Subject: guide robot for a shopping mall

We are equipping a mall for our client and need a customer guide robot. A shopper chooses a shop on its screen, then follows the robot there while it carries the shopping under lock. We expect to take two a year.

It works indoors on carpet, tile and ramps up to 1:12, leading at 0.85 m/s or more with 10 kg aboard. The locked space must take a bag 350 mm wide, 350 deep and 300 high. A small child could climb in, so nobody may be trapped or short of air.

To use the doors and lifts it may be at most 850 mm wide, 1,050 long and 1,900 high, and 150 kg with its load. It must turn round within a 1.5 m circle.

It moves among the public. It must stop before it reaches a person standing in its way, also going down a ramp, and needs emergency stops to ISO 13850 in reach of the follower. A push of 120 N at 1.2 m height on a level floor must not start to tip it. People will pull at anything they can grip with as much, and lean on the screen with 250 N. Staff must be able to push a dead robot away.

Reckon on an average load of 220 W for two hours. The site's chargers give 24 V at 10 A. Cards of 86 x 54 mm under the carpet, read at 13.56 MHz, mark the routes; shoppers carry active tags; data goes over the mall's wireless LAN. The client supplies 12.1 inch touch screens with VESA 100 mounts.

We understand you have a general prototype workshop for metal, wood, plastics and electronics, with printing and finishing, and the usual outside suppliers of castings, mouldings, springs, gears and catalogue parts.

The designer's answer:

**Standing, turning and ramps**

Two needs fight each other. The robot must be tall enough to be seen and to hear the shoppers' tags, yet a push at 1.2 m must not tip it. I budget 110 kg, but my tally of the pieces comes to about 126 kg, and to 137 kg with the ballast and the long bumper plate. So I size everything for 137 kg empty and 147 kg loaded, with the centre of mass about 390 mm up.

The 1.5 m circle settles the steering. A car-like axle with 365 mm wheelbase and 40 degrees of lock turns about a point 365 / tan 40 = 435 mm to one side, and its outer front corner then sweeps a circle of about 1.95 m. Two separately driven wheels turn the robot about the middle of their axle. The bumper reaches furthest, 691 mm from there, so the circle is 1.38 m.

I put the drive wheels at y 150 and a pair of casters in front, with the weight 160 mm ahead of the axle. With no rear casters, the weight holds the front down with 1,344 N x 0.160 m = 215 N m. The bag raises the centre of mass to about 405 mm. Accelerating at 0.8 m/s² up a 1:12 ramp then takes 147 x (0.8 + 0.82) x 0.405 = 96 N m of that, and a push of 99 N would turn it over. So there must be rear casters. Fixed rigidly they fail too: at the foot of a ramp, a wheel 143 mm behind the axle has to rise 143 / 12 = 12 mm, or it lifts the drive wheels. I hang the rear pair on a rocker of 5 mm steel, pivoted ahead of the drives and lightly sprung with 50 N on each side. It rises 14 mm to its stops, and then the casters carry.

People will also pull at the disc, 1.7 m up. Without ballast, 125 N at 1.2 m lifts the front casters when a dense load lies against the door, and keeping them down under a pull at the disc takes 120 x 1.7 - 125 x 1.2 = 54 N m more. So three steel plates of 15 mm, 10.3 kg in all, are screwed to the chassis' front flange inside the nose, 508 mm ahead of the axle. They give 51 N m, and the bumper, set well forward, another 6.

**Drives**

The ramp asks 147 x 9.81 / 12 = 120 N. Rolling on carpet takes some 29 N and acceleration 118 N. On wheels of 125 mm radius that is 9.3 N m per wheel when climbing steadily and 16.7 N m when speeding up. Each drive gives 10 N m rated and 25 at peak: a 24 V, 150 W motor of 3,000 rpm with a 40:1 planetary reducer, brake and encoder. At 75 rpm the wheels do 0.98 m/s.

The reducer shall not carry the robot. Each wheel has its own C45 axle in two sealed 6204 bearings, in one bore of a turned aluminium housing, and a jaw coupling joins it to the reducer. The hub is dished, so the tyre's mid-plane lies within 1 mm of the outer bearing's. A sideways scrub of 210 N at the tread gives 26 N m, or about 850 N on each bearing over their 31 mm spacing. A 6204 carries several times that.

A yellow knob at the tail pulls both brakes free through two cables. Its 25 mm stroke turns each brake's lever 38 degrees, where 30 are enough.

**Stopping before the shopper's toes**

A bumper alone cannot do it. From 0.98 m/s I estimate 0.47 m to stop on the level and 0.95 m down the ramp, since ballast and braking take load off the drive wheels; with poor grip, 1.2 m. No bumper has that stroke. So a safety laser scanner looks out of a slot across the nose, with a field reaching 1.8 m ahead. The bumper, six sprung blocks with 15 mm of stroke, is the last stop, for creeping at 0.05 m/s. Even down a ramp, slowed by only 0.34 m/s², the robot then stops in 0.05 x 0.15 + 0.05² / (2 x 0.34) = 0.011 m. The bumper stands 41 mm ahead of the strip, and its swept-back ends 17 mm ahead of the white shell's front corners. So it has its whole stroke, which is 17 mm lengthwise at the slanted ends, before either touches. Set 87 mm further back, under the nose, it would let an upright body meet strip or shell first, with only the scanner to protect it. Its acetal guides are 65 mm deep, so that a push on a block's end does not jam it.

A safety relay watches scanner, bumper, stop buttons and both wheels' speeds, and opens the contactor and the brake coils with no software between. Two rows of ultrasonic sensors at 459 mm, 26 in all, see what stands above the scanner's slot.

**A frame that carries, shells that don't**

For two robots a year no moulding tool pays. I carry everything heavy on a frame and leave the shells to keep hands out. The base is a folded tray of 3 mm steel, welded, with its deck at z 183. Four posts of 30 x 30 slotted aluminium lead to a 5 mm aluminium waist plate, and four longer ones to a 4 mm roof plate. Steel stays low and aluminium goes high, for the push test. A folded A-frame stops the upper posts swaying sideways. With the box out, the computer passes between its legs; a full panel would block it.

The side shells, wheel covers, nose and front strip are ABS, formed over plugs. That asks for draft, 3 degrees on the sides, and generous edges, 27 mm on the body. Panels with a single curve are laser-cut and bent hot. Small shapes with bosses and undercuts, such as tower, cap and sensor bands, are printed in PA12. Most plates and brackets are laser-cut, and most round parts are turned.

**Bag box and screen**

The follower walks behind, so screen, stop buttons and door all face the rear. The box is 450 x 397 x 386 mm inside, with a door opening of 414 x 350. The lock has a key override and a luminous release inside, and both side walls have breathing holes.

The screen lies in a slope 30 degrees from upright. Hung from the roof plate alone, its 4 mm bracket would see 250 N x 268 mm = 67 N m at the bend, about 190 MPa in a section 130 mm wide. That is the yield of 5052-H32, and the edge would move some 33 mm. So the bracket's lower end is screwed to a batten between two ribs. I expect 4 mm at the corner.

**Power, tags and leads**

Two sealed lead batteries of 12 V and 38 Ah hold 912 Wh; two hours at 220 W take 440. Lighter cells would save mass, of which only 3 kg are to spare; I keep lead for now, since its weight sits low. The floor antenna lies in a flat tray under the bumper, 23 mm above the floor. The shoppers' tag antenna is the disc on top, at 1,700 mm. Leads pass the plates in grommets and run down the front posts in clips; none shows outside. The lock's lead has a slack loop, so that the box can slide out before it is unplugged.

**Building and getting back in**

The chassis is welded, then gets rocker, casters and drives, then scanner, ballast, boards, batteries and lower posts. The waist plate goes on with sensors and upper posts, then computer, brace, roof plate and screen. The frame is the jig for the shells: ribs and standoffs are screwed on first, and the front panel and side shells are bonded to them with shims in the seams. The box goes in last but for the tail cover.

For service, four screws free the tail cover over fuse and batteries, and four more let the box slide out, which bares the computer and the shells' screws. A wheel cover then comes off alone.

**Check against the brief**

No robot may meet the public before the push, the pulls and the stopping below have been tested.

- Speed: met, 0.98 m/s against 0.85. Ramp with 10 kg: to be tested on carpet, both for the steady climb (9.3 N m, close under the rated 10; if the carpet takes over 40 N, the motors' heat on the longest ramp has to be worked out) and for the clearance at its foot, below.
- Size: met. 770 mm wide, 965 long from bumper to door handle, 1,700 high to the top of the disc; 850, 1,050 and 1,900 are allowed.
- Mass: 147 kg loaded by tally, with the ballast; 3 kg under the limit is within the tally's error, so to be weighed. If it is over, lighter cells must replace the lead ones, and the ballast be sized anew.
- Turning circle: met, 1.38 m of the 1.5 allowed.
- Bag: met, 350 x 350 x 300 mm passes the door's 414 x 350 into a box 397 deep. Escape and air: provided, to be tested.
- Push at 1.2 m: to be tested. By the tally about 187 N lifts the front casters, but 172 N does with a dense load against the door. If the robot came out at the budgeted 110 kg before ballast, that would fall to about 155 N.
- Pulls of 120 N: to be tested. The 2.8 mm rods of whip aerials would stay bent, so flat aerials lie under the ABS roof cover, out of reach; their range is to be tested on site. At the disc such a pull takes 120 x 1.7 = 204 N m. Backward, 150 + 57 = 207 N m keep the front casters down, barely enough; forward, the weight resists with 1,344 x 0.18 = 242 N m. If the robot came out at 110 kg before ballast, a pull backward would be missed by 17 N m: the front casters would lift, until the rear ones catch the robot. The ballast would then have to grow to 14 kg; the room for that has to be worked out, and the model doesn't have it.
- Stopping: 1.2 m against a 1.8 m field, to be tested on the mall's own floors. The ballast takes load off the drive wheels: without it, the robot would stop in 0.87 m. With it, braking leaves some 350 N on them when the robot is empty, which at a grip of 0.5 slow it down the ramp by 0.5 x 350 / 137 - 0.82 = 0.46 m/s². An empty robot of 110 kg with 14 kg of ballast would fare worst: some 290 N are left, and 0.5 x 290 / 125 - 0.82 = 0.34 m/s². With 0.15 s to react, it stops in 0.98 x 0.15 + 0.98² / (2 x 0.34) = 1.6 m. So the field is set to 1.8 m, and is to be tried at the foot of a ramp, where the slope must not trip it. Backward, the relay allows 0.3 m/s, but only ultrasonic sensors look that way, and they don't act on the relay: a safety-rated sensor at the tail has to be settled before release.
- Emergency stops: two on the rear slope; the yellow ground that ISO 13850 wants behind them isn't in the model yet; conformity to be tested.
- Screen: its bracket fits VESA 100, met; 250 N on it, to be tested.
- Two hours: met on capacity, 440 of the nominal 912 Wh, to be tested with aged batteries.
- Charging at 24 V, 10 A: within the socket's rating. A 10 A fuse behind it would have no margin, so it is one of 15 A, on leads of 2.5 mm²; to be tested. Tags and wireless: to be tested on site.
- Pushing a dead robot: to be tested.

Some weak spots stay open. As the front casters reach a ramp, the bumper clears it by 44 - 351 / 12 = 15 mm, but the floor antenna's tray only by 23 - 226 / 12 = 4 mm; raising the tray would weaken the reading of the cards. If it rubs on carpet, it must still go up, on shorter pillars, and the reading be tried again. The roof cover's front seam is held by laps and a batten, but still gives under a hand; it needs a stiffer support, which I have yet to design.

design.py (build123d, millimetres) builds the pieces and their assembly, and ends with product, the parts list, where each made piece names the folder of its shop programs. Its other words: bodies: what moves as one, the first standing still; joins: how the copies of a body hold; joints: a tree, each at 0 in the pose drawn; stops: copies that meet at the end of a range; couples: gears, screws, belts and cables; followers: pushed along until they touch; rolls: how it runs on the floor; springs: their two ends; cables: drawn only; order: each copy with the way it comes from, and how far; show: about six seconds of the product at work; along: threaded on before the wire is fixed; carries: the load of its use; yearly: how many are made in a year; spec: the ratings, loads, sizes and flows of such a product; drives: what moves each axis; tools: tool points with their payload; unit: two parts of one bought reducer or screw. Part 1 of 5:

FILE: design.py
"""Mall guide robot: a differential-drive base, a locked bag box and a head tower under white and blue shells.

x runs across (+x is the robot's left), y to the rear and z up. Shells and plates that occur once are drawn about the
robot's own origin, on the floor; pieces that repeat are drawn about their seat.
"""

import functools
from math import asin, atan, cos, degrees, hypot, radians, sin, sqrt, tan

from build123d import *


HEIGHT = 1700
SIDES = (1, -1)
CLEAR = {3: 3.4, 4: 4.5, 5: 5.5, 6: 6.6, 8: 9}  # ISO 273 clearance holes
INSERT_D, INSERT_L, INSERT_HOLE = 5, 8, 12  # M4 heat-set insert and the depth of its hole
CLINCH_HOLE = {4: 5.4, 5: 6.4}  # for self-clinching nuts
WELD_NUT = {6: (11, 5, 8), 8: (14, 6.5, 10.5)}  # DIN 929: flats, height, hole

WALL, DRAFT, SEAM = 3, 3, 1

# White body
BODY_X, SEAM_X, BODY_EDGE = 345, 267, 27
BODY_Z0, BODY_Z1, BODY_REAR = 493, 1218, 378
BELLY_R, BELLY_Y, BELLY_Z = 900, -440, 750
BELLY_LOW, BELLY_SEAM, BELLY_HIGH = -13.5, 20.3, 28  # angles on the belly's arc
SHOULDER_R, HIP_R, PANEL_Z0 = 34, 32, 501
RETURN_X = 236  # each side shell's lower lip runs in under the front panel
LAP_XS, LAP_W, LAP_L, LAP_LEAD = (114, 158, 202), 40, 25, (6, 1.5)
SLOPE, SLOPE_Z0, COVER_Z0 = 30, 925, 909
SLOPE_Y0 = BODY_REAR - (BODY_Z1 - SLOPE_Z0) * tan(radians(SLOPE))
EYE_X, EYE_ANGLE, EYE_D, EYE_H = 236, 18.4, 34, 13
EAR_Y, EAR_Z, EAR_D, EAR_H = -252, 1057, 146, 16
EAR_RIM_W, EAR_RIM_H, EAR_STEP = 9, 5, 2
PEG_D, PEG_HOLE = 7.8, 8
BLISTER_X, BLISTER_DOWN, BLISTER_R, BLISTER_L, BLISTER_TILT = 319, 296, 25, 170, 4
BLISTER_TIP, BLISTER_TIP_R = 141, 13  # its tip ends blunt and round, where it would run out to nothing

# Blue strip; its sizes are across, along its rim and out from its rim
STRIP_FOOT, STRIP_LEAN = (0, -414, 574), 4.5
STRIP_R, STRIP_Y, STRIP_Z = 860, -500, 835
STRIP_HALF, STRIP_FLARE, STRIP_EDGE, STRIP_DRAFT = 72, 1.8, 8, 2
STRIP_SEAM, STRIP_END = 485, 686
WINDOW_ENDS, WINDOW_HALVES, WINDOW_R, WINDOW_GAP = (169, 458), (59, 70), 3.5, 0.4
HOOD_LAP, HOOD_BACK, HOOD_WING, CAMERA_UP, CAMERA_PITCH = 6, -10, 125, 380, 44
HAND_HOLE, CAMERA_PLATE, PLATE_PITCH, LENS_HOLE = (104, 100), (150, 120), (128, 80), 32

# Head
TOWER_X, TOWER_Z0, TOWER_Z1, TOWER_REAR, TOWER_STEP = 107, 1128, 1422, -88, -335
TOWER_FRONT = ((-402, TOWER_Z0), (-379, 1275), (-326, TOWER_Z1))
TOWER_SCREWS = [(s * 80, y) for s in SIDES for y in (-270, -135)]
TOWER_PAD, DRIVER_HOLE = 6, 12
CAP_X, CAP_Y, CAP_Z1, CAP_R, CAP_SLOT = 98, (-310, -116), 1578, 78, 14
BROW, NECK_H, NECK_PLAY, CAP_SCREW_X = 12, 26, 0.3, 62
SPEAKER_Z, SPEAKER_D, MICROPHONE_Z = 1330, 66, 1520
DISC_Y, DISC_D, DISC_T, LID_T, LID_EDGE = -28, 142, 11, 4, 1.5
DISC_RIM, DISC_FLOOR, LID_SPIGOT, RING_T = 8, 7, 1, 2
POLE_D, POLE_BORE, POLE_SEAT, POLE_PLAY = 16, 6, 36, 0.1
POLE_FOOT_D, POLE_FOOT_H, POLE_PCD, POLE_LEAD_HOLE = 45, 42, 32, 8
AERIAL_X, AERIAL_Y, AERIAL_SIZE = 192, -123, (50, 50, 5)  # flat, under the roof cover, where nobody can pull at them

# Nose
NOSE_X, NOSE_Y, NOSE_REAR, NOSE_Z0, NOSE_Z1 = 307, -400, -117, 28, 491
NOSE_R, NOSE_DRAFT, LIP, LIP_R, RECESS = 64, 1.5, 16, 9, 24
SLOT_Z, SLOT_END, SLOT_R = (189, 290), -250, 42
ROW_Z, ROW_END, ROW_R = 422, -160, 24
CHIN_Z, CHIN_END, CHIN_R = 98, -310, 12
LINER_Z, LINER_T, LINER_X, LINER_FLANGE, NOSE_RIB_X = 185.5, 2, 299, 25, 180
TAIL_X, TAIL_Y, TAIL_Z0, TAIL_Z1 = 312, (218, 362), 62, 424
ARCH_GAP, STAY_GAP, STAY_SLOT_TURN = 15, 3, 50

# Pods
POD_X0, POD_X1, POD_EDGE = 316, 385, 20
POD_Z0, POD_HEEL, POD_Z1, POD_REAR = 44, 62, 908, 366
POD_TOE, POD_LEAN, POD_CORNERS = -268, 18.3, (52, 40, 40, 40)
NOTCH_Y, NOTCH_Z, NOTCH_R = 198, (428, 524), 22
BUTTON_X, BUTTON_Z, BUTTON_D, BUTTON_H = 340, 183, 36, 15

# Ultrasonic rows
BAND_Y, BAND_Z, BAND_H, BAND_T, BAND_SHELF = -386, 458.5, 65, 4, 25
BAND_R, BAND_TURN, BAND_CORNER, BAND_TAIL = 700, 15, 144, 62
SONAR_D, SONAR_PITCH, SONAR_COUNT, SONAR_SEAT = 39, 62, 7, 7
ROWS_Y = -19  # the rear row is the front one turned about this line
REAR_COUNT = 6  # the last of them looks sideways through the pod's notch

# Bumper
BUMPER_R, BUMPER_Y, BUMPER_PITCH, BUMPER_COUNT = 660, -541, 10.4, 6  # its whole stroke lies ahead of strip and white shell
BLOCK_Z, BLOCK_W, BLOCK_H, PAD_T, BLOCK_T = 62, 112, 36, 5, 14
BUMPER_Z, BUMPER_T, BUMPER_BACK = 81, 5, -318
BUMP, GUIDE_W, GUIDE_T, GUIDE_H, GUIDE_MITRE = 15, 84, 65, 30, 15
DECK_SET = BUMP + 2  # the deck's edge stays behind the pads over their whole stroke
PIN_X, PIN_D, PIN_THREAD, GUIDE_SCREW_X, GUIDE_SCREW_Y = 17, 8, 6, 31, 16
SWITCH_D, SWITCH_TAP, SWITCH_FREE = 12, 28, 1
WELL_X, WELL_D, GUIDE_WELL, BLOCK_WELL = 29, 9, 10, 2
BUMPER_SCREWS = [(x, -353) for x in (-212, -103, 0, 103, 212)]  # behind the guides
GUSSET_XS, GUSSET_LAP = (-195, -80, 80, 195), 25
ANTENNA_X, ANTENNA_Y, ANTENNA_Z, ANTENNA_T, ANTENNA_FLOOR = 166, (-416, -298), 23, 10, 3  # like the deck, it stays behind the pads over their whole stroke
ANTENNA_POSTS = [(s * x, y) for s in SIDES for x, y in ((110, -376), (98, -328))]
# Ballast before the chassis' front flange, between the nose ribs and over the bumper's screws
BALLAST_X, BALLAST_Z, BALLAST_T, BALLAST_COUNT = 172, (95, 180), 15, 3
BALLAST_SCREWS = [(s * x, 137) for s in SIDES for x in (40, 140)]  # clear of the gussets

# ---- Chassis and drives
# The robot stands on its drive wheels and front casters, with its weight well between them; the rear casters only keep it from tipping back
AXLE_Y, WHEEL_D, TRACK, TYRE_W, TYRE_BORE, RIM_D = 150, 250, 560, 50, 209, 210
AXLE_Z = WHEEL_D / 2
DECK_Z, STEEL_T, CHASSIS_X, CHASSIS_Y, SKIRT_Z = 183, 3, 236, (-335, 359), 122
WEB_YS, WEB_H = (89, 208), 45
DECK_WINDOWS, TRAY_WINDOW = ((25, 78), (104, 196)), (25, 140, 70)  # under each battery: from y to y; from x to x, half length
CASTER_X, FRONT_ROW, REAR_ROW, CASTER_H, CASTER_D, TRAIL = 150, -215, 268, 128, 100, 25
CASTER_BOLTS = [(a * 30, b * 40) for a in SIDES for b in SIDES]  # 80 x 60 top plate for M8
CASTER_SEAT, BAR_T, ROCKER_T = 104, 8, 5
PIVOT_Y, PIVOT_Z, PIVOT_D, BUSH_D, BUSH_FLANGE, ROCKER_PLAY = 60, 105, 12, 14, 1, 0.6
ARM_Z, ARM_BOSS, EAR_FOOT = (49, 71), 14, 108  # the rocker's arms pass under the bearing housings
SPRING_X, STOP_SCREW_D, STOP_SCREW_L, STOP_SLOT, ROCKER_NOTCH = 200, 10, 55, (21, 11), (45, 275)
GEAR_X, BARREL_D, FLANGE_D, FLANGE_T, SNOUT_D, SNOUT_X = 182, 84, 116, 8, 58, 292
GEAR_PILOT, GEAR_PCD, FLANGE_PCD = 50, 70, 100
CLAMP_XS, CLAMP_OFFSET, CLAMP_HOLE, CLAMP_TURN = (192, 229), 14, 8, 45
CLAMP_SPOT_D, CLAMP_SPOT = 12, 6  # spot face of each key port, and its depth under the barrel's crown
BEARING_D, BEARING_W, BEARING_XS = 47, 14, (241, 272)  # 6204
AXLE_D, STUB_D, STUB_X, COLLAR_D, COLLAR_W, AXLE_END = 20, 16, 214, 26, 3, 352
WEB_X, HUB_END, HUB_D, RIM_T = 297, 325, 44, 6
WHEEL_KEY, STUB_KEY = (308, 6, 18), (225, 5, 16)  # DIN 6885 A: middle, width, length
RATIO = 40
MOTOR_XS = (8, 26, 55, 130)  # where encoder, brake, motor and reducer begin
LEVER_X, LEVER_T, LEVER_R, LEVER_NECK = 32, 4, 38, 56  # each brake's hand release turns about the motor's axis
RELEASE_Z, RELEASE_PULL, RELEASE_HOLE = 156, 25, 34  # a brake is free after 20 of the pull; the rest is for the cables' stretch
BOWDEN_D, BOWDEN_WIRE, BOWDEN_BEND, BOWDEN_Z = 5, 1.6, 40, AXLE_Z + LEVER_R
SOCKET_D, SOCKET_L, WIRE_BORE = 5.2, 9, 2.5  # a sheath bears on the floor of a socket at each end
ADJUSTER_THREAD, ADJUSTER_HEAD, THIN_NUT = (-15, 11), 12, 3.2

# ---- Frame
POST, POST_SLOT, POST_CORE = 30, 8.2, 12  # 30 x 30 profile, slot 8
LOW_X, LOW_YS, HIGH_X, HIGH_YS = 205, (-140, 200), 250, (-250, 140)
WAIST_Z, WAIST_T, WAIST_Y = 491, 5, (-385, 370)
ROOF_Z, ROOF_T, ROOF_Y = 1174, 4, (-290, 165)
SHELL_ZS, POD_SCREWS = (560, 1130), ((90, 820), (290, 820))
ROOF_SCREWS = [(s * 200, y) for s in SIDES for y in (-200, 90)]
ROOF_WINDOWS = ((110, 175, -260, -190), (115, 215, -165, -85), (85, 170, 70, 135))  # from x to x, from y to y
STAY_YS, STAY_W, STAY_XS = (-103, 328), 24, (202, 219)
BRACE_T, BRACE_LEG, BRACE_XS, BRACE_FLANGE, BRACE_HEAD = 3, 70, (205, 40), 30, 90  # BRACE_XS: the middle of a leg at its foot and at its top
BRACE_NOTCH, BRACE_FOOT_SCREWS, BRACE_TOP_SCREWS = (25, 35), [(s * x, -17) for s in SIDES for x in (185, 225)], [(s * 50, -46) for s in SIDES]
DOWEL_D, DOWEL_L, DOWEL_OFFSET = 8, 24, 14
RIB_T, RIB_ZS, RIB_TOP, SLOPE_RIB_ZS = 8, (630, 960), 1165, (990, 1090)
BATTEN_DOWN, BATTEN_T, BATTEN_H, BATTEN_XS, BATTEN_PLAY = 308, 12, 25, (-200, 0, 200), 0.4
SHOULDER_ANGLE, SHOULDER_NOTCH, SHOULDER_H = 23, (102, 30), 58
STUD_Z, TAIL_SCREW_Z = 395, 160
BULKHEAD_Y, BULKHEAD_X, BULKHEAD_Z1 = -230, 225, 390
BULKHEAD_SCREWS = [(s * x, -208) for s in SIDES for x in (50, 190)]
NOSE_SCREWS = [(s * 200, z) for s in SIDES for z in (212, 272)]
SCANNER_Y, SCANNER_X, SCANNER_Z, SCANNER_PLUG_Z = -316, 77, (190, 277, 400), 338
SCANNER_SCREWS = [(s * 55, z) for s in SIDES for z in (305, 370)]
DECK_GROMMETS = [(62, -14), (-62, -14), (88, -178), (-88, -178)]
WAIST_GROMMETS = [(185, -62), (-185, -62)]
ROOF_GROMMETS = [(0, -190), (108, -52), (-108, -52)]
GROMMET_HOLE, GROMMET_BORE = 30, 24
CABLE_BUSH_HOLE, CABLE_BUSH_BORE = 8, 5.5

# ---- Bag box and screen
BOX_X, BOX_Y0, BOX_Z, BOX_T, BOX_R, PANEL_T = 225, -29, (508, 904), 5, 20, 5
BOX_FEET = [(s * 150, y) for s in SIDES for y in (30, 280)]
BOX_SCREWS, BOX_GUIDE_Y, BOX_PLAY = [(s * x, z) for s in SIDES for x, z in ((190, 580), (120, 845))], 260, 0.5
DOOR_X, DOOR_Z, DOOR_H, DOOR_T, DOOR_LAP, DOOR_OPEN = 222, 706, 380, 8, 15, 100
SEAL_T, SEAL_W, SEAL_GAP = 5, 5, 3.5
HINGE_X, HINGE_ZS, HINGE_LEAF, HINGE_PITCH, HINGE_HOLES = -232, (586, 826), 3, 36, (-20, 42)
HANDLE_X, HANDLE_PITCH, STRIKER_X = 176, 96, 198
LOCK_Y, LOCK_X, LOCK_PITCH, LOCK_NOSE, LOCK_CASE = 343, 203, 60, (36, 30), (80, 58, 30)
BOLT_H, BOLT_T, BOLT_THROW, GRIP_L, CYLINDER_D = 12, 10, 10, 12, 19
SCREEN_DOWN, SCREEN_SIZE, SCREEN_VIEW, VESA = 170, (290, 230, 38), (250, 190), 100
SCREEN_FOOT, BRACKET_T, SCREEN_GAP = [(s * 50, 140) for s in SIDES], 4, 1
SCREEN_TOE, BRACKET_RIM, BRACKET_SLOT = [(s * VESA / 2, BATTEN_DOWN - SCREEN_DOWN) for s in SIDES], 15, 10  # SCREEN_TOE: from the screen's middle
STOP_X, STOP_DOWN, STOP_HOLE = 190, 110, 22.3  # IEC 60947-5-1 panel hole

# ---- Electrics
BATTERY, BATTERY_Y, TRAY_T, STRAP_X, STRAP_W = (165, 197, 170), 112, 2, 181, 40
BATTERY_PLAY, STRAP_PAD_T, STRAP_GAP = 3, 10, 7  # each size of a battery may be 2 over or under
BATTERY_PAD, BATTERY_PAD_Z = (150, 18, 4), 14
CLIP_BORE, CLIP_RISE, POST_CLIP_ZS, STRAP_CLIP_XS, LOW_CLIP_Z, LOCK_CLIP_Z = 18, 12, (680, 860), (85, -85, -138), 275, 525
BOARD_T, BOARD_LIFT, BOARD_MARGIN = 1.6, 10, 5
DRIVER_SIZE, POWER_SIZE, CONTROL_SIZE, SONAR_BOARD_SIZE = (96, 72), (130, 72), (124, 84), (90, 56)
DRIVER_AT, POWER_AT = [(135, -36), (-135, -36)], (0, -126)
CONTROL_AT, SONAR_BOARD_AT = (0, -20), [(0, -170), (0, 230)]
# Keyed plugs, by their place on each board
DRIVER_PLUGS = {"supply": (-32, -22), "motor": (0, 27), "signal": (0, -29), "brake": (37, -14), "contact": (29, -30)}
POWER_PLUGS = {"battery": (-18, 26), "contactor": (-46, 15), "right drive": (-46, -22), "left drive": (-28, -22), "charger": (32, 27), "key": (52, 15),
               "control": (-10, -24), "scanner": (4, -24), "fan": (17, -24), "converter": (31, -24), "relay": (46, -24)}
CONTROL_PLUGS = {"supply": (42, -35), "front sonars": (14, -35), "bumper": (-14, -35), "relay": (-40, -35), "left driver": (-55, -14), "left encoder": (-55, 12),
                 "right driver": (55, -14), "right encoder": (55, 12), "rear sonars": (14, 35), "lock": (40, 35), "serial": (-36, 35)}
SONAR_PLUGS = {"host": (0, 21), 1: (-32, 0), -1: (32, 0)}
# Boxed units on two feet: place, size of the case, turn
FUSE = ((130, 265), (60, 26, 32), 0)
GUARD = ((0, 250), (60, 40, 30), 0)
CONTACTOR = ((-140, -130), (56, 50, 68), 90)
SAFETY_RELAY = ((145, -135), (76, 68, 110), 90)
FLOOR_READER = ((0, FRONT_ROW), (80, 60, 24), 0)
CONVERTER = ((0, -310), (160, 90, 38), 0)
WIRELESS = ((108, 20), (120, 70, 28), 0)
TAG_READER = ((-108, 20), (110, 70, 26), 0)
DECK_UNITS = (FUSE, CONTACTOR, SAFETY_RELAY, GUARD)
FOOT, FOOT_T = 8, 4  # from a case to the hole in its foot, and the foot's thickness
COMPUTER_Y, COMPUTER_SIZE, MOUNT_H = -150, (250, 200, 80), 15
COMPUTER_FEET = [(a * 138, COMPUTER_Y + b * 70) for a in SIDES for b in SIDES]
FAN_Z, FAN_SIZE, FAN_PITCH, KEY_X, SOCKET_X, SWITCH_Z, RESET_Z = 310, 80, 71.5, 130, -130, 330, 270

# ---- Worked out from the above
WAIST_TOP, ROOF_TOP = WAIST_Z + WAIST_T, ROOF_Z + ROOF_T
PLATE_X = HIGH_X + POST / 2
LIP_Z = BUMPER_Z + BUMPER_T + STEEL_T
BELLY_AXIS = (BELLY_Y + BELLY_R, BELLY_Z)
STRAP_SIDE = BATTERY[0] + 1.5 * BATTERY_PLAY
BAR_YS = [FRONT_ROW + s * (CASTER_SEAT / 2 + 4) for s in (-1, 1)]
DOOR_Y = BODY_REAR + SEAL_GAP
HINGE_Y = DOOR_Y + DOOR_T + HINGE_LEAF
BASE = (Align.CENTER, Align.CENTER, Align.MIN)
HANG = (Align.CENTER, Align.CENTER, Align.MAX)
UP, DOWN, LEFT, RIGHT, BACK, FORE = (0, 0, 1), (0, 0, -1), (1, 0, 0), (-1, 0, 0), (0, 1, 0), (0, -1, 0)
STRIP_FRAME = Location(STRIP_FOOT, (90 - STRIP_LEAN, 0, 0))
SLOPE_FRAME = Location((0, SLOPE_Y0, BODY_Z1), (SLOPE - 90, 0, 0))  # y runs down the slope, z out of it
STRIP_AXIS = (STRIP_FRAME.inverse() * Pos(0, STRIP_Y + STRIP_R, STRIP_Z)).position


# ======== Helpers ========


def facing(point, way):
    """A place at the point, with its z along the way."""
    return Plane(origin=point, z_dir=way).location


def on_level(points, z, way=UP):
    return [facing((x, y, z), way) for x, y in points]


def drill(places, d, depth):
    """Flat-bottomed holes in the part being built, from each place against its z."""
    with Locations(*places):
        Cylinder(d / 2, depth, align=HANG, mode=Mode.SUBTRACT)


def rounded(corners):
    """A polygon of corners (u, v) or (u, v, radius)."""
    with BuildSketch() as shape:
        Polygon(*[corner[:2] for corner in corners], align=None)
        for u, v, radius in (corner for corner in corners if len(corner) == 3):
            fillet(shape.vertices().sort_by_distance((u, v, 0))[0], radius)
    return shape.sketch


def oblong(u0, u1, v0, v1, radius=0):
    corners = [(u0, v0), (u1, v0), (u1, v1), (u0, v1)]
    return rounded([(*corner, radius) for corner in corners] if radius else corners)


def both_sides(half):
    """The corners of a symmetric outline, from those of its +u half."""
    return [*half, *[(-corner[0], *corner[1:]) for corner in reversed(half)]]


def bent(points, t, radii):
    """The section of a bent sheet. The points follow one face, the sheet lies to their left; radii are inside."""
    points = [Vector(point) for point in points]
    ways = [(b - a).normalized() for a, b in zip(points, points[1:])]
    lefts = [Vector(-way.Y, way.X) for way in ways]
    radii = radii if isinstance(radii, list) else [radii] * len(points)
    ends = [[point + left * depth for depth in (0, t)] for point, left in ((points[0], lefts[0]), (points[-1], lefts[-1]))]
    edges = [Edge.make_line(*end) for end in ends]
    for at, last, depth in zip(*ends, (0, t)):
        for corner, way, a, b, radius in zip(points[1:], ways, lefts, lefts[1:], radii):
            hand = 1 if a.cross(b).Z > 0 else -1
            face_r = radius + t * (hand > 0)
            centre = corner - way * face_r * tan(radians(a.get_angle(b)) / 2) + a * face_r * hand
            arc = [centre - out * (face_r * hand - depth) for out in (a, (a + b).normalized(), b)]
            if (arc[0] - at).length > 1e-4:
                edges.append(Edge.make_line(at, arc[0]))
            edges.append(Edge.make_three_point_arc(*arc))
            at = arc[2]
        if (last - at).length > 1e-4:
            edges.append(Edge.make_line(at, last))
    return Face(Wire(edges))


def along_x(section, x0, x1, mode=Mode.ADD):
    """Extrudes a section drawn in (y, z) into the part being built."""
    extrude(Plane.YZ.offset(x0) * section, x1 - x0, dir=LEFT, mode=mode)


def along_y(section, y0, y1, mode=Mode.ADD):
    """The same for a section drawn in (x, z)."""
    extrude(Plane.XZ.offset(-y0) * section, y1 - y0, dir=BACK, mode=mode)


def along_z(section, z0, z1, mode=Mode.ADD):
    extrude(Plane.XY.offset(z0) * section, z1 - z0, dir=UP, mode=mode)


def turned(profile):
    """Revolves corners (radius, z) about z into the part being built."""
    revolve(Plane.XZ * rounded(profile), Axis.Z)


def rod(d, z0, z1, mode=Mode.ADD):
    with Locations((0, 0, z0)):
        Cylinder(d / 2, z1 - z0, align=BASE, mode=mode)


def disc(centre, radius):
    with BuildSketch() as shape:
        with Locations(centre):
            Circle(radius)
    return shape.sketch


def grid(width, height):
    return [(a * width / 2, b * height / 2) for a in SIDES for b in SIDES]


def ring(pcd, count, start=45):
    turns = [radians(start + k * 360 / count) for k in range(count)]
    return [(pcd / 2 * cos(turn), pcd / 2 * sin(turn)) for turn in turns]


def mirrored(piece):
    with BuildPart() as other:
        add(piece)
        mirror(about=Plane.YZ, mode=Mode.REPLACE)
    return other.part


def belly(angle, radius=BELLY_R):
    """(y, z) on the belly's arc."""
    return BELLY_AXIS[0] - radius * cos(radians(angle)), BELLY_AXIS[1] + radius * sin(radians(angle))


def belly_corner(a, b):
    """Where the tangents at two angles of the belly meet."""
    return belly((a + b) / 2, BELLY_R / cos(radians(b - a) / 2))


def belly_tangent(angle, z):
    """Where the tangent at that angle reaches the height z."""
    y0, z0 = belly(angle)
    return y0 + (z - z0) * tan(radians(angle)), z


def on_slope(down, depth):
    """(y, z) so far down the rear slope, and so deep under it."""
    return tuple((SLOPE_FRAME * Pos(0, down, -depth)).position)[1:]


def strip_half(along):
    return STRIP_HALF + along * tan(radians(STRIP_FLARE))


def band_place(run):
    """The place on the outside of a sonar band, so far from the middle of its row; z points outward."""
    turn = min(run / BAND_R, radians(BAND_TURN))
    x, y = BAND_R * sin(turn), BAND_R * (1 - cos(turn))
    run -= turn * BAND_R
    more = min(run / BAND_CORNER, radians(90 - BAND_TURN))
    x += BAND_CORNER * (sin(turn + more) - sin(turn))
    y += BAND_CORNER * (cos(turn) - cos(turn + more)) + run - more * BAND_CORNER
    return Plane(origin=(x, y, 0), x_dir=UP, z_dir=(sin(turn + more), -cos(turn + more), 0)).location


def board_holes(size):
    return grid(size[0] - 2 * BOARD_MARGIN, size[1] - 2 * BOARD_MARGIN)


def board_posts(size, *centres):
    return [(x + u, y + v) for x, y in centres for u, v in board_holes(size)]


def unit_feet(*units):
    """(x, y) of the two screws of each boxed unit."""
    return [(x + s * (size[0] / 2 + FOOT) * cos(radians(turn)), y + s * (size[0] / 2 + FOOT) * sin(radians(turn))) for (x, y), size, turn in units for s in SIDES]


def plan(places):
    return [(place.position.X, place.position.Y) for place in places]


# ======== Places that several pieces share ========

EYES = [facing((s * EYE_X, *belly(EYE_ANGLE)), (0, -cos(radians(EYE_ANGLE)), sin(radians(EYE_ANGLE)))) for s in SIDES]
EARS = [facing((s * BODY_X, EAR_Y, EAR_Z), (s, 0, 0)) for s in SIDES]
BUTTON_Y = POD_TOE + (BUTTON_Z - POD_Z0) * tan(radians(POD_LEAN)) + (BUTTON_X - POD_X0) * tan(radians(DRAFT)) / cos(radians(POD_LEAN))
BUTTONS = [facing((s * BUTTON_X, BUTTON_Y, BUTTON_Z), (s * tan(radians(DRAFT)), -cos(radians(POD_LEAN)), sin(radians(POD_LEAN)))) for s in SIDES]
STOPS = [SLOPE_FRAME * Pos(s * STOP_X, STOP_DOWN) for s in SIDES]
AERIALS = [Pos(s * AERIAL_X, AERIAL_Y, BODY_Z1 - WALL - AERIAL_SIZE[2]) for s in SIDES]
BANDS = [Pos(0, ROWS_Y, BAND_Z) * Rot(0, 0, turn) * Pos(0, BAND_Y - ROWS_Y) * Rot(0, flip, 0) for turn in (0, 180) for flip in (0, 180)]
BAND_SEATS = [band_place((k + 0.5) * SONAR_PITCH) * Pos(0, 0, -SONAR_SEAT) for k in range(SONAR_COUNT)]
BAND_BOSSES = plan(band_place(k * SONAR_PITCH) * Pos(0, 0, -16) for k in (1, 4))
BAND_SCREWS = plan(band * Pos(*boss) for band in BANDS for boss in BAND_BOSSES)
# A bumper block's place is the middle of its face; y points inward
BLOCK_ANGLES = [(k - (BUMPER_COUNT - 1) / 2) * BUMPER_PITCH for k in range(BUMPER_COUNT)]
BLOCKS = [Pos(0, BUMPER_Y + BUMPER_R, BLOCK_Z) * Rot(0, 0, angle) * Pos(0, -BUMPER_R * cos(radians(BUMPER_PITCH / 2))) for angle in BLOCK_ANGLES]
GUIDE_Y = PAD_T + BLOCK_T + BUMP
GUIDE_SCREWS = plan(block * Pos(s * GUIDE_SCREW_X, GUIDE_Y + GUIDE_SCREW_Y) for block in BLOCKS for s in SIDES)
CASTER_AT = [(s * CASTER_X, y) for y in (FRONT_ROW, REAR_ROW) for s in SIDES]
CASTER_SCREWS = [(x + u, y + v) for x, y in CASTER_AT for u, v in CASTER_BOLTS]
# A drive's z runs outward along the axle, from the robot's middle
DRIVES = [Plane(origin=(0, AXLE_Y, AXLE_Z), x_dir=UP, z_dir=(s, 0, 0)).location for s in SIDES]
LOW_POSTS = [(s * LOW_X, y) for y in LOW_YS for s in SIDES]
HIGH_POSTS = [(s * HIGH_X, y) for y in HIGH_YS for s in SIDES]
STAY_SCREWS = [(s * x, y) for s in SIDES for y in STAY_YS for x in STAY_XS]
STRAP_SCREWS = [(s * STRAP_X, BATTERY_Y) for s in SIDES]
DECK_POSTS = board_posts(DRIVER_SIZE, *DRIVER_AT) + board_posts(POWER_SIZE, POWER_AT)
WAIST_POSTS = board_posts(CONTROL_SIZE, CONTROL_AT) + board_posts(SONAR_BOARD_SIZE, *SONAR_BOARD_AT)
TAIL_SCREWS = [facing((s * LOW_X, TAIL_Y[1], z), BACK) for z in (TAIL_SCREW_Z, STUD_Z) for s in SIDES]
FAN_SCREWS = [facing((u, TAIL_Y[1], FAN_Z + v), BACK) for u, v in grid(FAN_PITCH, FAN_PITCH)]
HINGE_POINTS = [[(HINGE_X + u, z + s * HINGE_PITCH / 2) for z in HINGE_ZS for s in SIDES] for u in HINGE_HOLES]
HANDLE_POINTS = [(HANDLE_X, DOOR_Z + s * HANDLE_PITCH / 2) for s in SIDES]
LOCK_SCREWS = [facing((BOX_X, LOCK_Y, DOOR_Z + s * LOCK_PITCH / 2), RIGHT) for s in SIDES]
CYLINDER_X = BOX_X + BOX_T + LOCK_CASE[2] / 2
CAP_SEATS = [facing((s * CAP_SCREW_X, CAP_Y[1] - WALL, TOWER_Z1 + NECK_H / 2), BACK) for s in SIDES]
POLE_HOLES = ring(POLE_PCD, 3, 90)
POLE_SCREWS = [(x, DISC_Y + y) for x, y in POLE_HOLES]
# A dowel stands in a slot of each high post and keeps it from turning; two more guide the box's rear end
DOWELS = [(x, y + DOWEL_OFFSET) for x, y in HIGH_POSTS] + [(s * (BOX_X + BOX_T + BOX_PLAY + DOWEL_D / 2), BOX_GUIDE_Y) for s in SIDES]
RELEASE = Plane(origin=(0, CHASSIS_Y[1], RELEASE_Z), x_dir=LEFT, z_dir=BACK).location
SCREEN = SLOPE_FRAME * Pos(0, SCREEN_DOWN, -WALL - SCREEN_GAP - SCREEN_SIZE[2])
# On the inside of the belly; y runs up it, z out of it
SEAM_LINE, SHOULDER = [Pos(0, *belly(angle, BELLY_R - WALL)) * Rot(90 - angle, 0, 0) for angle in (BELLY_SEAM, SHOULDER_ANGLE)]
BATTEN = SLOPE_FRAME * Pos(0, BATTEN_DOWN, -WALL)
BATTEN_SEATS = [BATTEN * Pos(x, 0) for x in BATTEN_XS]
# On the back of the camera hood, in the strip's frame
HOOD_SEATS = on_level([(u, CAMERA_UP + v) for u, v in grid(*PLATE_PITCH)], HOOD_BACK - WALL, DOWN)
KEY_SWITCH, CHARGE_SOCKET, RESET_BUTTON = [facing((x, TAIL_Y[1], z), BACK) for x, z in ((KEY_X, SWITCH_Z), (SOCKET_X, SWITCH_Z), (KEY_X, RESET_Z))]


# ======== Shells ========


def drawn(outline, x0, x1, edge, inset):
    """A drafted tray with a rounded edge, as a solid; with an inset, its inside, which runs on past the rim."""
    past = 4 * inset
    with BuildPart() as form:
        with BuildSketch(Plane.YZ.offset(x0 - past)):
            add(outline)
            if inset:
                offset(amount=past * tan(radians(DRAFT)) - inset)
        extrude(amount=x1 - inset - x0 + past, taper=DRAFT)
        fillet(form.faces().sort_by(Axis.X)[-1].edges(), edge - inset)
    return form.part


def side_outline():
    """At the seam."""
    return rounded([
        (*belly_tangent(BELLY_LOW, BODY_Z0), HIP_R), (BODY_REAR, BODY_Z0, HIP_R), (BODY_REAR, SLOPE_Z0, SHOULDER_R), (SLOPE_Y0, BODY_Z1, SHOULDER_R),
        (*belly_tangent(BELLY_HIGH, BODY_Z1), SHOULDER_R), (*belly_corner(BELLY_LOW, BELLY_HIGH), BELLY_R)])


@functools.cache
def side_form(inset):
    """Formed as deep as its lower lip."""
    return drawn(offset(side_outline(), (SEAM_X + SEAM - RETURN_X) * tan(radians(DRAFT))), RETURN_X, BODY_X, BODY_EDGE, inset)


RETURN_CORNER = (WAIST_Y[0] - SEAM, PANEL_Z0 - SEAM)  # ahead of and below this (y, z) the lip stays


@functools.cache
def make_left_shell():
    (y, z), front, rear, top = RETURN_CORNER, BELLY_Y - 10, BODY_REAR + 10, BODY_Z1 + 10
    with BuildPart() as shell:
        add(side_form(0))
        add(side_form(WALL), mode=Mode.SUBTRACT)
        along_x(rounded([(front, z), (y, z), (y, BODY_Z0 - 10), (rear, BODY_Z0 - 10), (rear, top), (front, top)]), RETURN_X, SEAM_X + SEAM, Mode.SUBTRACT)
        drill([EARS[0]], PEG_HOLE, WALL)
        drill([facing((BODY_X, y, z), LEFT) for y, z in POD_SCREWS], CLEAR[4], WALL)
    return shell.part


def make_right_shell():
    return mirrored(make_left_shell())


def make_front_panel():
    top = BELLY_SEAM - degrees(SEAM / 2 / BELLY_R)
    foot = degrees(atan((STRIP_FOOT[2] - 2 - BELLY_Z) / (BELLY_AXIS[0] - STRIP_FOOT[1])))
    with BuildPart() as panel:
        along_x(bent([belly(top), belly_corner(BELLY_LOW, top), belly_tangent(BELLY_LOW, PANEL_Z0)], WALL, BELLY_R - WALL), -SEAM_X, SEAM_X)
        # The slot that the strip stands in
        with BuildPart(mode=Mode.SUBTRACT):
            slot = rounded(both_sides([(strip_half(0) + 0.5, STRIP_FOOT[2] - 20), (strip_half(STRIP_SEAM + 40) + 0.5, STRIP_FOOT[2] + STRIP_SEAM + 20)]))
            along_y(slot, BELLY_Y - 10, BELLY_AXIS[0])
            along_x(rounded([BELLY_AXIS, belly(BELLY_HIGH, 2 * BELLY_R), belly(foot, 2 * BELLY_R)]), -SEAM_X, SEAM_X, Mode.INTERSECT)
        drill([eye * Pos(0, 0, 1) for eye in EYES], PEG_HOLE, WALL + 2)
    return panel.part


def make_roof_cover():
    start = BELLY_SEAM + degrees(SEAM / 2 / BELLY_R)
    line = [(BODY_REAR, COVER_Z0), (BODY_REAR, SLOPE_Z0), (SLOPE_Y0, BODY_Z1), belly_tangent(BELLY_HIGH, BODY_Z1), belly_corner(start, BELLY_HIGH), belly(start)]
    seam_z, neck = belly(start)[1], strip_half(STRIP_SEAM) + 2
    with BuildPart() as cover:
        along_x(bent(line, WALL, [SHOULDER_R - WALL] * 3 + [BELLY_R - WALL]), -SEAM_X, SEAM_X)
        # The notch for the strip and the tower
        notch = both_sides([(neck, seam_z - 10), (neck, seam_z + 6), (TOWER_X + SEAM, TOWER_Z0 + 4), (TOWER_X + SEAM, BODY_Z1 + 10)])
        along_y(rounded(notch), BELLY_Y, TOWER_REAR + SEAM, Mode.SUBTRACT)
        with BuildSketch(Plane(SLOPE_FRAME * Pos(0, SCREEN_DOWN))):
            RectangleRounded(*SCREEN_VIEW, 6)
        extrude(amount=-WALL, mode=Mode.SUBTRACT)
        drill(STOPS, STOP_HOLE, WALL)
        drill([Pos(0, DISC_Y, BODY_Z1)], POLE_FOOT_D + 2 * SEAM, WALL)
        drill(on_level(ROOF_SCREWS, BODY_Z1), CLEAR[5], WALL)
        drill([seat * Pos(0, 0, WALL) for seat in BATTEN_SEATS], CLEAR[4], WALL)
    return cover.part


def make_seam_lap():
    """Lies behind the seam of front panel and roof cover, bonded to one and sliding behind the other. They alternate, so neither edge can move in or out"""
    inside, (lead, drop) = BELLY_R - WALL, LAP_LEAD
    half = [(LAP_L, -2 * WALL), (LAP_L, -drop), (LAP_L - 2 * lead, drop)]
    with BuildPart() as lap:
        along_x(disc((0, -inside), inside) - disc((0, -inside), inside - WALL - 1), -LAP_W / 2, LAP_W / 2)
        along_x(rounded(both_sides(half)), -LAP_W / 2, LAP_W / 2, Mode.INTERSECT)
    return lap.part


@functools.cache
def strip_form(inset, rim, end, round_end=False):
    """The strip as a solid, from a plane at its rim to its curved face and up to that end."""
    grow = -rim * tan(radians(STRIP_DRAFT)) - inset
    outline = rounded(both_sides([(strip_half(-grow) + grow, -grow), (strip_half(end) + grow, end)]))
    with BuildPart() as form:
        extrude(Plane.XY.offset(rim) * outline, 120 - rim, dir=UP, taper=STRIP_DRAFT)
        along_x(disc((STRIP_AXIS.Y, STRIP_AXIS.Z), STRIP_R - inset), -150, 150, Mode.INTERSECT)
        fillet([edge for edge in form.edges() if edge.center().Z > rim + 0.1 and (round_end or edge.center().Y < end - 10)], STRIP_EDGE - inset)
    return form.part


def window_outline(grow):
    (low, high), (narrow, wide) = WINDOW_ENDS, WINDOW_HALVES
    return rounded(both_sides([(narrow + grow, low - grow, WINDOW_R), (wide + grow, high + grow, WINDOW_R)]))


def make_strip():
    with BuildPart() as strip:
        add(strip_form(0, 0, STRIP_SEAM + 20))
        add(strip_form(WALL, -12, STRIP_SEAM + 20), mode=Mode.SUBTRACT)
        split(bisect_by=Plane.XZ.offset(-STRIP_SEAM))
        along_z(window_outline(0), 30, 120, Mode.SUBTRACT)
    return strip.part


def make_window():
    centre = Vector(STRIP_AXIS.Y, STRIP_AXIS.Z)
    ends = [Vector(y, centre.Y + sqrt(STRIP_R ** 2 - (y - centre.X) ** 2)) for y in (WINDOW_ENDS[0] + WINDOW_GAP, WINDOW_ENDS[1] - WINDOW_GAP)]
    with BuildPart() as window:
        along_x(disc(centre, STRIP_R) - disc(centre, STRIP_R - WALL), -100, 100)
        along_x(rounded([tuple(point)[:2] for point in (centre, *[end * 2 - centre for end in reversed(ends)])]), -100, 100, Mode.INTERSECT)
        taper = (WINDOW_HALVES[1] - WINDOW_HALVES[0]) / (WINDOW_ENDS[1] - WINDOW_ENDS[0])
        sides = [(half - WINDOW_GAP + s * 10 * taper, end + s * 10) for half, end, s in zip(WINDOW_HALVES, WINDOW_ENDS, (-1, 1))]
        along_z(rounded(both_sides(sides)), 0, 120, Mode.INTERSECT)
        fillet([edge for edge in window.edges() if edge.length < 2 * WALL], WINDOW_R)
    return window.part


def make_camera_hood():
    """Carries the window, the strip and the camera's plate, and is bonded behind the front panel"""
    low, high = WINDOW_ENDS[0] - 2 * HOOD_LAP, WINDOW_ENDS[1] + 2 * HOOD_LAP
    belly_axis = (STRIP_FRAME.inverse() * Pos(0, *BELLY_AXIS)).position
    with BuildPart() as hood:
        add(strip_form(WALL, HOOD_BACK, STRIP_SEAM + 20))
        along_z(oblong(-100, 100, low, high), HOOD_BACK, 120, Mode.INTERSECT)
        with BuildPart(mode=Mode.SUBTRACT):
            add(strip_form(WALL + 2.5, HOOD_BACK, STRIP_SEAM + 20))
            along_z(oblong(-100, 100, low + 2.5, high - 2.5), HOOD_BACK, 120, Mode.INTERSECT)
        along_z(window_outline(-HOOD_LAP), 30, 120, Mode.SUBTRACT)
        along_z(oblong(-HOOD_WING, HOOD_WING, low, high, 8), HOOD_BACK - WALL, HOOD_BACK)
        # Four pads that follow the inside of the panel
        with BuildPart():
            with Locations(*[(x, (low + high) / 2 + y, HOOD_BACK) for x, y in grid(2 * HOOD_WING - 28, high - low - 60)]):
                Box(22, 40, 60, align=BASE)
            along_x(disc((belly_axis.Y, belly_axis.Z), BELLY_R - WALL), -HOOD_WING, HOOD_WING, Mode.INTERSECT)
        # With the camera's plate off, a hand reaches the inside of the window
        with BuildSketch(Plane.XY.offset(HOOD_BACK)), Locations((0, CAMERA_UP)):
            RectangleRounded(*HAND_HOLE, 12)
        extrude(amount=-WALL, mode=Mode.SUBTRACT)
        with Locations(*HOOD_SEATS):
            Cylinder(6, INSERT_HOLE + WALL, align=HANG)
        drill(HOOD_SEATS, INSERT_D, INSERT_HOLE)
    return hood.part


def make_camera_plate():
    """Carries the camera, and is screwed to the hood from behind"""
    with BuildPart() as plate:
        with BuildSketch():
            RectangleRounded(*CAMERA_PLATE, 8)
        extrude(amount=WALL)
        drill([Pos(0, 0, WALL)], LENS_HOLE, WALL)
        drill([Pos(s * CAMERA_PITCH / 2, 0, WALL) for s in SIDES], CLEAR[3], WALL)
        drill(on_level(grid(*PLATE_PITCH), WALL), CLEAR[4], WALL)
    return plate.part


@functools.cache
def tower_form(inset):
    with BuildPart() as form:
        with BuildSketch(Plane.YZ):
            with BuildLine():
                ThreePointArc(*TOWER_FRONT)
                Polyline(TOWER_FRONT[2], (TOWER_REAR, TOWER_Z1), (TOWER_REAR, ROOF_TOP), (TOWER_STEP, ROOF_TOP), (TOWER_STEP, TOWER_Z0), TOWER_FRONT[0])
            make_face()
            if inset:
                offset(amount=-inset, kind=Kind.INTERSECTION)
        extrude(amount=TOWER_X - inset, both=True)
        upright = [edge for edge in form.edges() if edge.bounding_box().size.Z > 200]
        fillet(upright, 12 - inset)
        if not inset:
            fillet(form.faces().sort_by(Axis.Z)[-1].edges() + form.faces().sort_by(Axis.Z)[0].edges().filter_by(lambda e: e.center().Y < TOWER_STEP - 1), 4)
    return form.part


def neck_outline(inset):
    half = CAP_X - WALL - NECK_PLAY - inset
    return oblong(-half, half, CAP_Y[0] + BROW + inset, CAP_Y[1] - WALL - inset, 7 - inset)


def make_tower():
    with BuildPart() as tower:
        add(tower_form(0))
        add(tower_form(WALL), mode=Mode.SUBTRACT)
        # Openings in floor and top, bosses and the speaker's grille
        along_z(oblong(-71, 71, -256, -128, 6), ROOF_TOP, ROOF_TOP + WALL, Mode.SUBTRACT)
        along_z(oblong(-45, 45, -280, -140, 15), TOWER_Z1 - WALL, TOWER_Z1, Mode.SUBTRACT)
        with Locations(*on_level(TOWER_SCREWS, ROOF_TOP)):
            Cylinder(7, TOWER_PAD, align=BASE)
        drill(on_level(TOWER_SCREWS, ROOF_TOP + TOWER_PAD), CLEAR[4], TOWER_PAD)
        # A driver reaches the tower's screws through these, which the cap covers
        drill(on_level(TOWER_SCREWS, TOWER_Z1), DRIVER_HOLE, WALL)
        # The neck that the cap sits on, with two bosses for its screws
        along_z(neck_outline(0) - neck_outline(WALL), TOWER_Z1, TOWER_Z1 + NECK_H)
        chamfer(tower.faces().sort_by(Axis.Z)[-1].outer_wire().edges(), 1)
        with Locations(*CAP_SEATS):
            Cylinder(7, INSERT_HOLE + WALL, align=HANG)
        drill(CAP_SEATS, INSERT_D, INSERT_HOLE)
        grille = [(0, 0), *ring(20, 6), *ring(40, 12)]
        drill([facing((u, TOWER_REAR, SPEAKER_Z + v), BACK) for u, v in grille], 5, WALL)
    return tower.part


def make_strip_top():
    with BuildPart() as top:
        add(strip_form(0, -30, STRIP_END, round_end=True))
        add(strip_form(WALL, -40, STRIP_END - WALL, round_end=True), mode=Mode.SUBTRACT)
        split(bisect_by=Plane.XZ.offset(-STRIP_SEAM - SEAM), keep=Keep.BOTTOM)
        add(STRIP_FRAME.inverse() * tower_form(0), mode=Mode.SUBTRACT)
    return top.part


def cap_form(inset):
    front, rear = CAP_Y[0] + inset, CAP_Y[1] - inset
    foot = TOWER_Z1 - inset
    with BuildPart() as form:
        along_x(rounded([(front, foot), (rear, foot), (rear, CAP_Z1 - inset, 14 - inset), (front, CAP_Z1 - inset, CAP_R - inset)]), inset - CAP_X, CAP_X - inset)
        fillet([edge for edge in form.edges() if abs(edge.center().X) > 1 and edge.center().Z > foot + 1], 9 - inset)
    return form.part


def make_head_cap():
    with BuildPart() as cap:
        add(cap_form(0))
        add(cap_form(WALL), mode=Mode.SUBTRACT)
        # The gap under the brow
        along_z(oblong(9 - CAP_X, CAP_X - 9, CAP_Y[0], CAP_Y[0] + BROW), TOWER_Z1, TOWER_Z1 + CAP_SLOT, Mode.SUBTRACT)
        drill([seat * Pos(0, 0, WALL) for seat in CAP_SEATS], CLEAR[4], WALL)
        drill([facing((0, CAP_Y[1], MICROPHONE_Z), BACK)], 4, WALL)
    return cap.part


def nose_openings(grow):
    """The scanner slot, the sonar opening and the bumper opening, each as corners in (y, z)."""
    def mouth(z0, z1, end, radius):
        front, slant = NOSE_Y - 20, tan(radians(NOSE_DRAFT))
        close = (end + grow - NOSE_Y) * slant - grow
        flare = 20 * slant + grow
        return [(front, z0 - flare), (end + grow, z0 + close, radius + grow), (end + grow, z1 - close, radius + grow), (front, z1 + flare)]
    return [mouth(*SLOT_Z, SLOT_END, SLOT_R), mouth(ROW_Z, NOSE_Z1 + 90, ROW_END, ROW_R), mouth(NOSE_Z0 - 90, CHIN_Z, CHIN_END, CHIN_R)]


def nose_plan(inset):
    rear = NOSE_REAR + 4 * WALL
    edge = NOSE_X - inset
    slant = tan(radians(NOSE_DRAFT))
    return rounded(both_sides([(edge + inset * slant, NOSE_Y + inset, NOSE_R - inset), (edge + (rear - NOSE_Y) * slant, rear)]))


@functools.cache
def nose_form(inset):
    """The nose as it is formed: each opening is a recess, whose walls stay as lips when its floor is routed out."""
    z0, z1 = NOSE_Z0 - 25, NOSE_Z1 + 25
    with BuildPart() as form:
        along_z(nose_plan(inset), z0, z1)
        plain = form.edges()
        for opening in nose_openings(inset):
            along_x(rounded(opening), -POD_X1, POD_X1, Mode.SUBTRACT)
        lips = [edge for edge in form.edges() if z0 + 0.1 < edge.center().Z < z1 - 0.1 and edge.center().Y < NOSE_REAR - 20 and is_lip(edge, form.part)]
        fillet(lips, LIP_R - inset)
        along_z(nose_plan(RECESS + inset), z0, z1)
    return form.part


def is_lip(edge, solid):
    """True where the edge's two faces meet at an angle."""
    a, b = [face.normal_at(edge @ 0.5) for face in solid.faces() if edge in face.edges()]
    return a.dot(b) < 0.5


def make_nose():
    with BuildPart() as nose:
        add(nose_form(0))
        add(nose_form(WALL), mode=Mode.SUBTRACT)
        along_x(oblong(NOSE_Y - 10, NOSE_REAR, NOSE_Z0, NOSE_Z1), -POD_X1, POD_X1, Mode.INTERSECT)
        along_z(rounded(both_sides([(NOSE_X - LIP, NOSE_Y + LIP, NOSE_R - LIP), (NOSE_X - LIP, NOSE_REAR)])), NOSE_Z0, NOSE_Z1, Mode.SUBTRACT)
    return nose.part

def make_slot_liner():
    """The dark floor, back and ceiling of the scanner slot; its flanges are bonded inside the nose."""
    front, ceiling = NOSE_Y + WALL, SLOT_Z[1] + WALL + 1.5
    line = [(front, LINER_Z - LINER_FLANGE), (front, LINER_Z), (BULKHEAD_Y - LINER_T, LINER_Z), (BULKHEAD_Y - LINER_T, ceiling),
            (front, ceiling), (front, ceiling + LINER_FLANGE)]
    flat = NOSE_X - NOSE_R - 5
    with BuildPart() as liner:
        along_x(bent(line[::-1], LINER_T, LIP_R - WALL - LINER_T), -LINER_X, LINER_X)
        outline = both_sides([(flat, NOSE_Y), (flat, front + 8), (LINER_X, front + 8, NOSE_R - 10), (LINER_X, BULKHEAD_Y + 5)])
        along_z(rounded(outline), 0, NOSE_Z1, Mode.INTERSECT)
        scanner = [(NOSE_Y - 1, SLOT_Z[1]), (BULKHEAD_Y - 12, SLOT_Z[1]), (BULKHEAD_Y - 12, DECK_Z), (BULKHEAD_Y + 5, DECK_Z), (BULKHEAD_Y + 5, NOSE_Z1),
                   (NOSE_Y - 1, NOSE_Z1)]
        along_x(rounded(scanner), -SCANNER_X - 3, SCANNER_X + 3, Mode.SUBTRACT)
        drill([facing((x, BULKHEAD_Y, z), BACK) for x, z in NOSE_SCREWS], CLEAR[5], LINER_T)
    return liner.part


def make_nose_rib():
    """Stands on the chassis' lip, and carries the nose by its liner"""
    front, rear, top = NOSE_Y + WALL + LINER_T, CHASSIS_Y[0] - 1, LINER_Z - LINER_T
    side = [(front, top, 5), (front, top - 35), (rear - 29, LIP_Z), (rear - 4, LIP_Z), (rear, LIP_Z + 4), (rear, top)]
    with BuildPart() as rib:
        along_x(rounded(side), -RIB_T / 2, RIB_T / 2)
    return rib.part


@functools.cache
def pod_form(inset):
    peak = POD_TOE + (POD_Z1 - POD_Z0) * tan(radians(POD_LEAN))
    corners = [(POD_TOE, POD_Z0), (POD_REAR, POD_HEEL), (POD_REAR, POD_Z1), (peak, POD_Z1)]
    notch = oblong(NOTCH_Y - inset, POD_REAR + 60, NOTCH_Z[0] - inset, NOTCH_Z[1] + inset, NOTCH_R + inset)
    with BuildPart() as form:
        add(drawn(rounded([(*corner, radius) for corner, radius in zip(corners, POD_CORNERS)]), POD_X0, POD_X1, POD_EDGE, inset))
        extrude(Plane.YZ.offset(POD_X1 + 1) * notch, POD_X1 - POD_X0 + 20, dir=RIGHT, taper=DRAFT, mode=Mode.SUBTRACT)
        near = [edge for edge in form.edges() if NOTCH_Z[0] - 10 < edge.center().Z < NOTCH_Z[1] + 10 and edge.center().Y > NOTCH_Y - 10 and edge.center().X > POD_X0 + 1]
        fillet([edge for edge in near if is_lip(edge, form.part)], LIP_R - inset)
    return form.part


POD_STEP_Z, POD_STEP_X = BODY_Z0 - 2, BODY_X + 0.5  # above this the pod's rim is cut back to lie on the white shell


@functools.cache
def make_left_pod():
    with BuildPart() as pod:
        add(pod_form(0))
        add(pod_form(WALL), mode=Mode.SUBTRACT)
        along_x(oblong(POD_TOE, POD_REAR + 10, POD_STEP_Z, POD_Z1 + 10), POD_X0, POD_STEP_X, Mode.SUBTRACT)
        drill([BUTTONS[0] * Pos(0, 0, 1)], PEG_HOLE, WALL + 2)
    return pod.part


def make_right_pod():
    return mirrored(make_left_pod())


def make_tail_cover():
    """Closes the base at the rear, and comes off for the main fuse and the batteries"""
    line = [(TAIL_X, TAIL_Y[0]), (TAIL_X, TAIL_Y[1]), (-TAIL_X, TAIL_Y[1]), (-TAIL_X, TAIL_Y[0])]
    x, y, turn = TAIL_X - NOSE_R, TAIL_Y[1] - NOSE_R, radians(STAY_SLOT_TURN)
    with BuildPart() as cover:
        along_z(bent(line, WALL, NOSE_R - WALL), TAIL_Z0, TAIL_Z1)
        # Arches for the wheels, and slots for the pods' rear stays
        along_x(oblong(AXLE_Y, AXLE_Y + WHEEL_D / 2 + ARCH_GAP, 0, WHEEL_D + ARCH_GAP, 30), -TAIL_X, TAIL_X, Mode.SUBTRACT)
        for s in SIDES:
            slot = [(x, y), (x, AXLE_Y), (x + 2 * NOSE_R, AXLE_Y), (x + 2 * NOSE_R * cos(turn), y + 2 * NOSE_R * sin(turn))]
            along_z(rounded([(s * u, v) for u, v in slot[::s]]), DECK_Z - STAY_GAP, DECK_Z + STEEL_T + STAY_GAP, Mode.SUBTRACT)
        with BuildSketch(Plane.XZ.offset(-TAIL_Y[1])):
            with Locations((0, FAN_Z)), GridLocations(0, 10, 1, 7):
                SlotOverall(58, 5)
        extrude(amount=WALL, mode=Mode.SUBTRACT)
        drill(TAIL_SCREWS + FAN_SCREWS, CLEAR[4], WALL)
        drill([KEY_SWITCH, CHARGE_SOCKET, RESET_BUTTON], STOP_HOLE, WALL)
        drill([RELEASE * Pos(0, 0, WALL)], RELEASE_HOLE, WALL)
    return cover.part


def make_dome(d, height):
    """A lens on a low rim, with a peg that finds its hole in the shell."""
    rim = height / 5
    with BuildPart() as dome:
        with BuildSketch(Plane.XZ):
            with Locations((0, rim)):
                Ellipse(d / 2, height - rim)
            Rectangle(d, height, align=(Align.MIN, Align.MIN), mode=Mode.INTERSECT)
            Rectangle(d / 2, rim, align=(Align.MIN, Align.MIN))
        revolve(axis=Axis.Z)
        rod(PEG_D, -WALL - 2, 0)
        chamfer(dome.edges().sort_by(Axis.Z)[0], 0.5)
    return dome.part


def make_eye_dome():
    return make_dome(EYE_D, EYE_H)


def make_ear_dome():
    """A shallow lens that steps down to a rounded rim."""
    r, lens, rise = EAR_D / 2, EAR_D / 2 - EAR_RIM_W, EAR_H - EAR_RIM_H - EAR_STEP
    radius = (lens ** 2 + rise ** 2) / (2 * rise)
    centre = (0, EAR_H - radius)
    with BuildPart() as dome:
        with BuildSketch(Plane.XZ) as section:
            add(disc(centre, radius) & oblong(0, lens, 0, EAR_H))
            add(rounded([(0, 0), (r, 0), (r, EAR_RIM_H, 4), (0, EAR_RIM_H)]))
            fillet(section.vertices().sort_by_distance((lens, EAR_RIM_H + EAR_STEP, 0))[0], 1.5)
            add(disc(centre, radius - WALL) & oblong(PEG_HOLE, lens - 6, 0, EAR_H), mode=Mode.SUBTRACT)
        revolve(axis=Axis.Z)
        rod(PEG_D, -WALL - 2, 0)
        chamfer(dome.edges().sort_by(Axis.Z)[0], 0.5)
    return dome.part


def make_pod_dome():
    return make_dome(BUTTON_D, BUTTON_H)


@functools.cache
def make_left_blister():
    """The blue teardrop on the rear corner of the side shell."""
    place = SLOPE_FRAME * Pos(BLISTER_X, BLISTER_DOWN) * Rot(BLISTER_TILT, 0, 0)
    with BuildPart() as blister:
        with BuildSketch(Plane(place)):
            with BuildLine():
                ThreePointArc((0, BLISTER_R), (BLISTER_R / sqrt(2), BLISTER_R / sqrt(2)), (BLISTER_R, 0))
                TangentArc((BLISTER_R, 0), (3, -BLISTER_L), tangent=(0, -1))
                Polyline((3, -BLISTER_L), (0, -BLISTER_L), (0, BLISTER_R))
            make_face()
        revolve(axis=place.y_axis)
        with BuildSketch(Plane(place)):
            add(oblong(-BLISTER_R, BLISTER_R, -BLISTER_L - 1, BLISTER_TIP_R - BLISTER_TIP))
            add(disc((0, BLISTER_TIP_R - BLISTER_TIP), BLISTER_TIP_R), mode=Mode.SUBTRACT)
        extrude(amount=BLISTER_R, both=True, mode=Mode.SUBTRACT)
        add(side_form(0), mode=Mode.SUBTRACT)
    return blister.part


def make_right_blister():
    return mirrored(make_left_blister())


def make_sonar_band(count=SONAR_COUNT):
    """Half of a black row; turned over, it serves for the other side."""
    corner = BAND_R * radians(BAND_TURN)
    runs = (0, corner / 2, corner, corner + 90, corner + BAND_CORNER * radians(90 - BAND_TURN))

    def line(depth):
        return [tuple((band_place(run) * Pos(0, 0, -depth)).position)[:2] for run in (*runs, runs[-1] + BAND_TAIL)]

    def between(outer, inner):
        with BuildSketch() as shape:
            with BuildLine():
                for points in (line(outer), line(inner)):
                    ThreePointArc(*points[:3])
                    ThreePointArc(*points[2:5])
                    Line(*points[4:])
                for k in (0, -1):
                    Line(line(outer)[k], line(inner)[k])
            make_face()
        return shape.sketch

    side_x, end_y = line(0)[-1]
    (x0, y0), (x1, y1) = line(BAND_T / 2)[2], line(BAND_T / 2)[4]
    ledge = rounded([(x0 - 70, NOSE_Y + LIP + WALL + 2 - BAND_Y), (side_x - 1, NOSE_Y + LIP + WALL + 2 - BAND_Y, NOSE_R - LIP), (side_x - 1, y1),
                     line(BAND_SHELF / 2)[3], (x0, y0)])
    with BuildPart() as band:
        along_z(between(0, BAND_T), -BAND_H / 2, BAND_H / 2)
        for z in (-BAND_H / 2, BAND_H / 2 - WALL):
            along_z(between(0, BAND_SHELF), z, z + WALL)
            along_z(ledge, z, z + WALL)
        with Locations(*BAND_SEATS[:count]):
            Cylinder(SONAR_D / 2 + 4, SONAR_SEAT - 2.5, align=BASE)
        drill([seat * Pos(0, 0, SONAR_SEAT + 1) for seat in BAND_SEATS[:count]], SONAR_D + 0.6, SONAR_SEAT + 1)
        for s in SIDES:
            bosses = on_level(BAND_BOSSES, s * BAND_H / 2, (0, 0, s))
            with Locations(*bosses):
                Cylinder(6, INSERT_HOLE, align=HANG)
            drill(bosses, INSERT_D, INSERT_HOLE)
    return band.part


def make_rear_sonar_band():
    return make_sonar_band(REAR_COUNT)


def make_disc():
    """The radome of the customer tag antenna."""
    r, seat = DISC_D / 2, (POLE_D + POLE_PLAY) / 2
    with BuildPart() as radome:
        turned([(seat + 0.5, 0), (r, 0, 3), (r, DISC_T), (r - DISC_RIM, DISC_T), (r - DISC_RIM, DISC_FLOOR), (seat, DISC_FLOOR), (seat, 0.5)])
    return radome.part
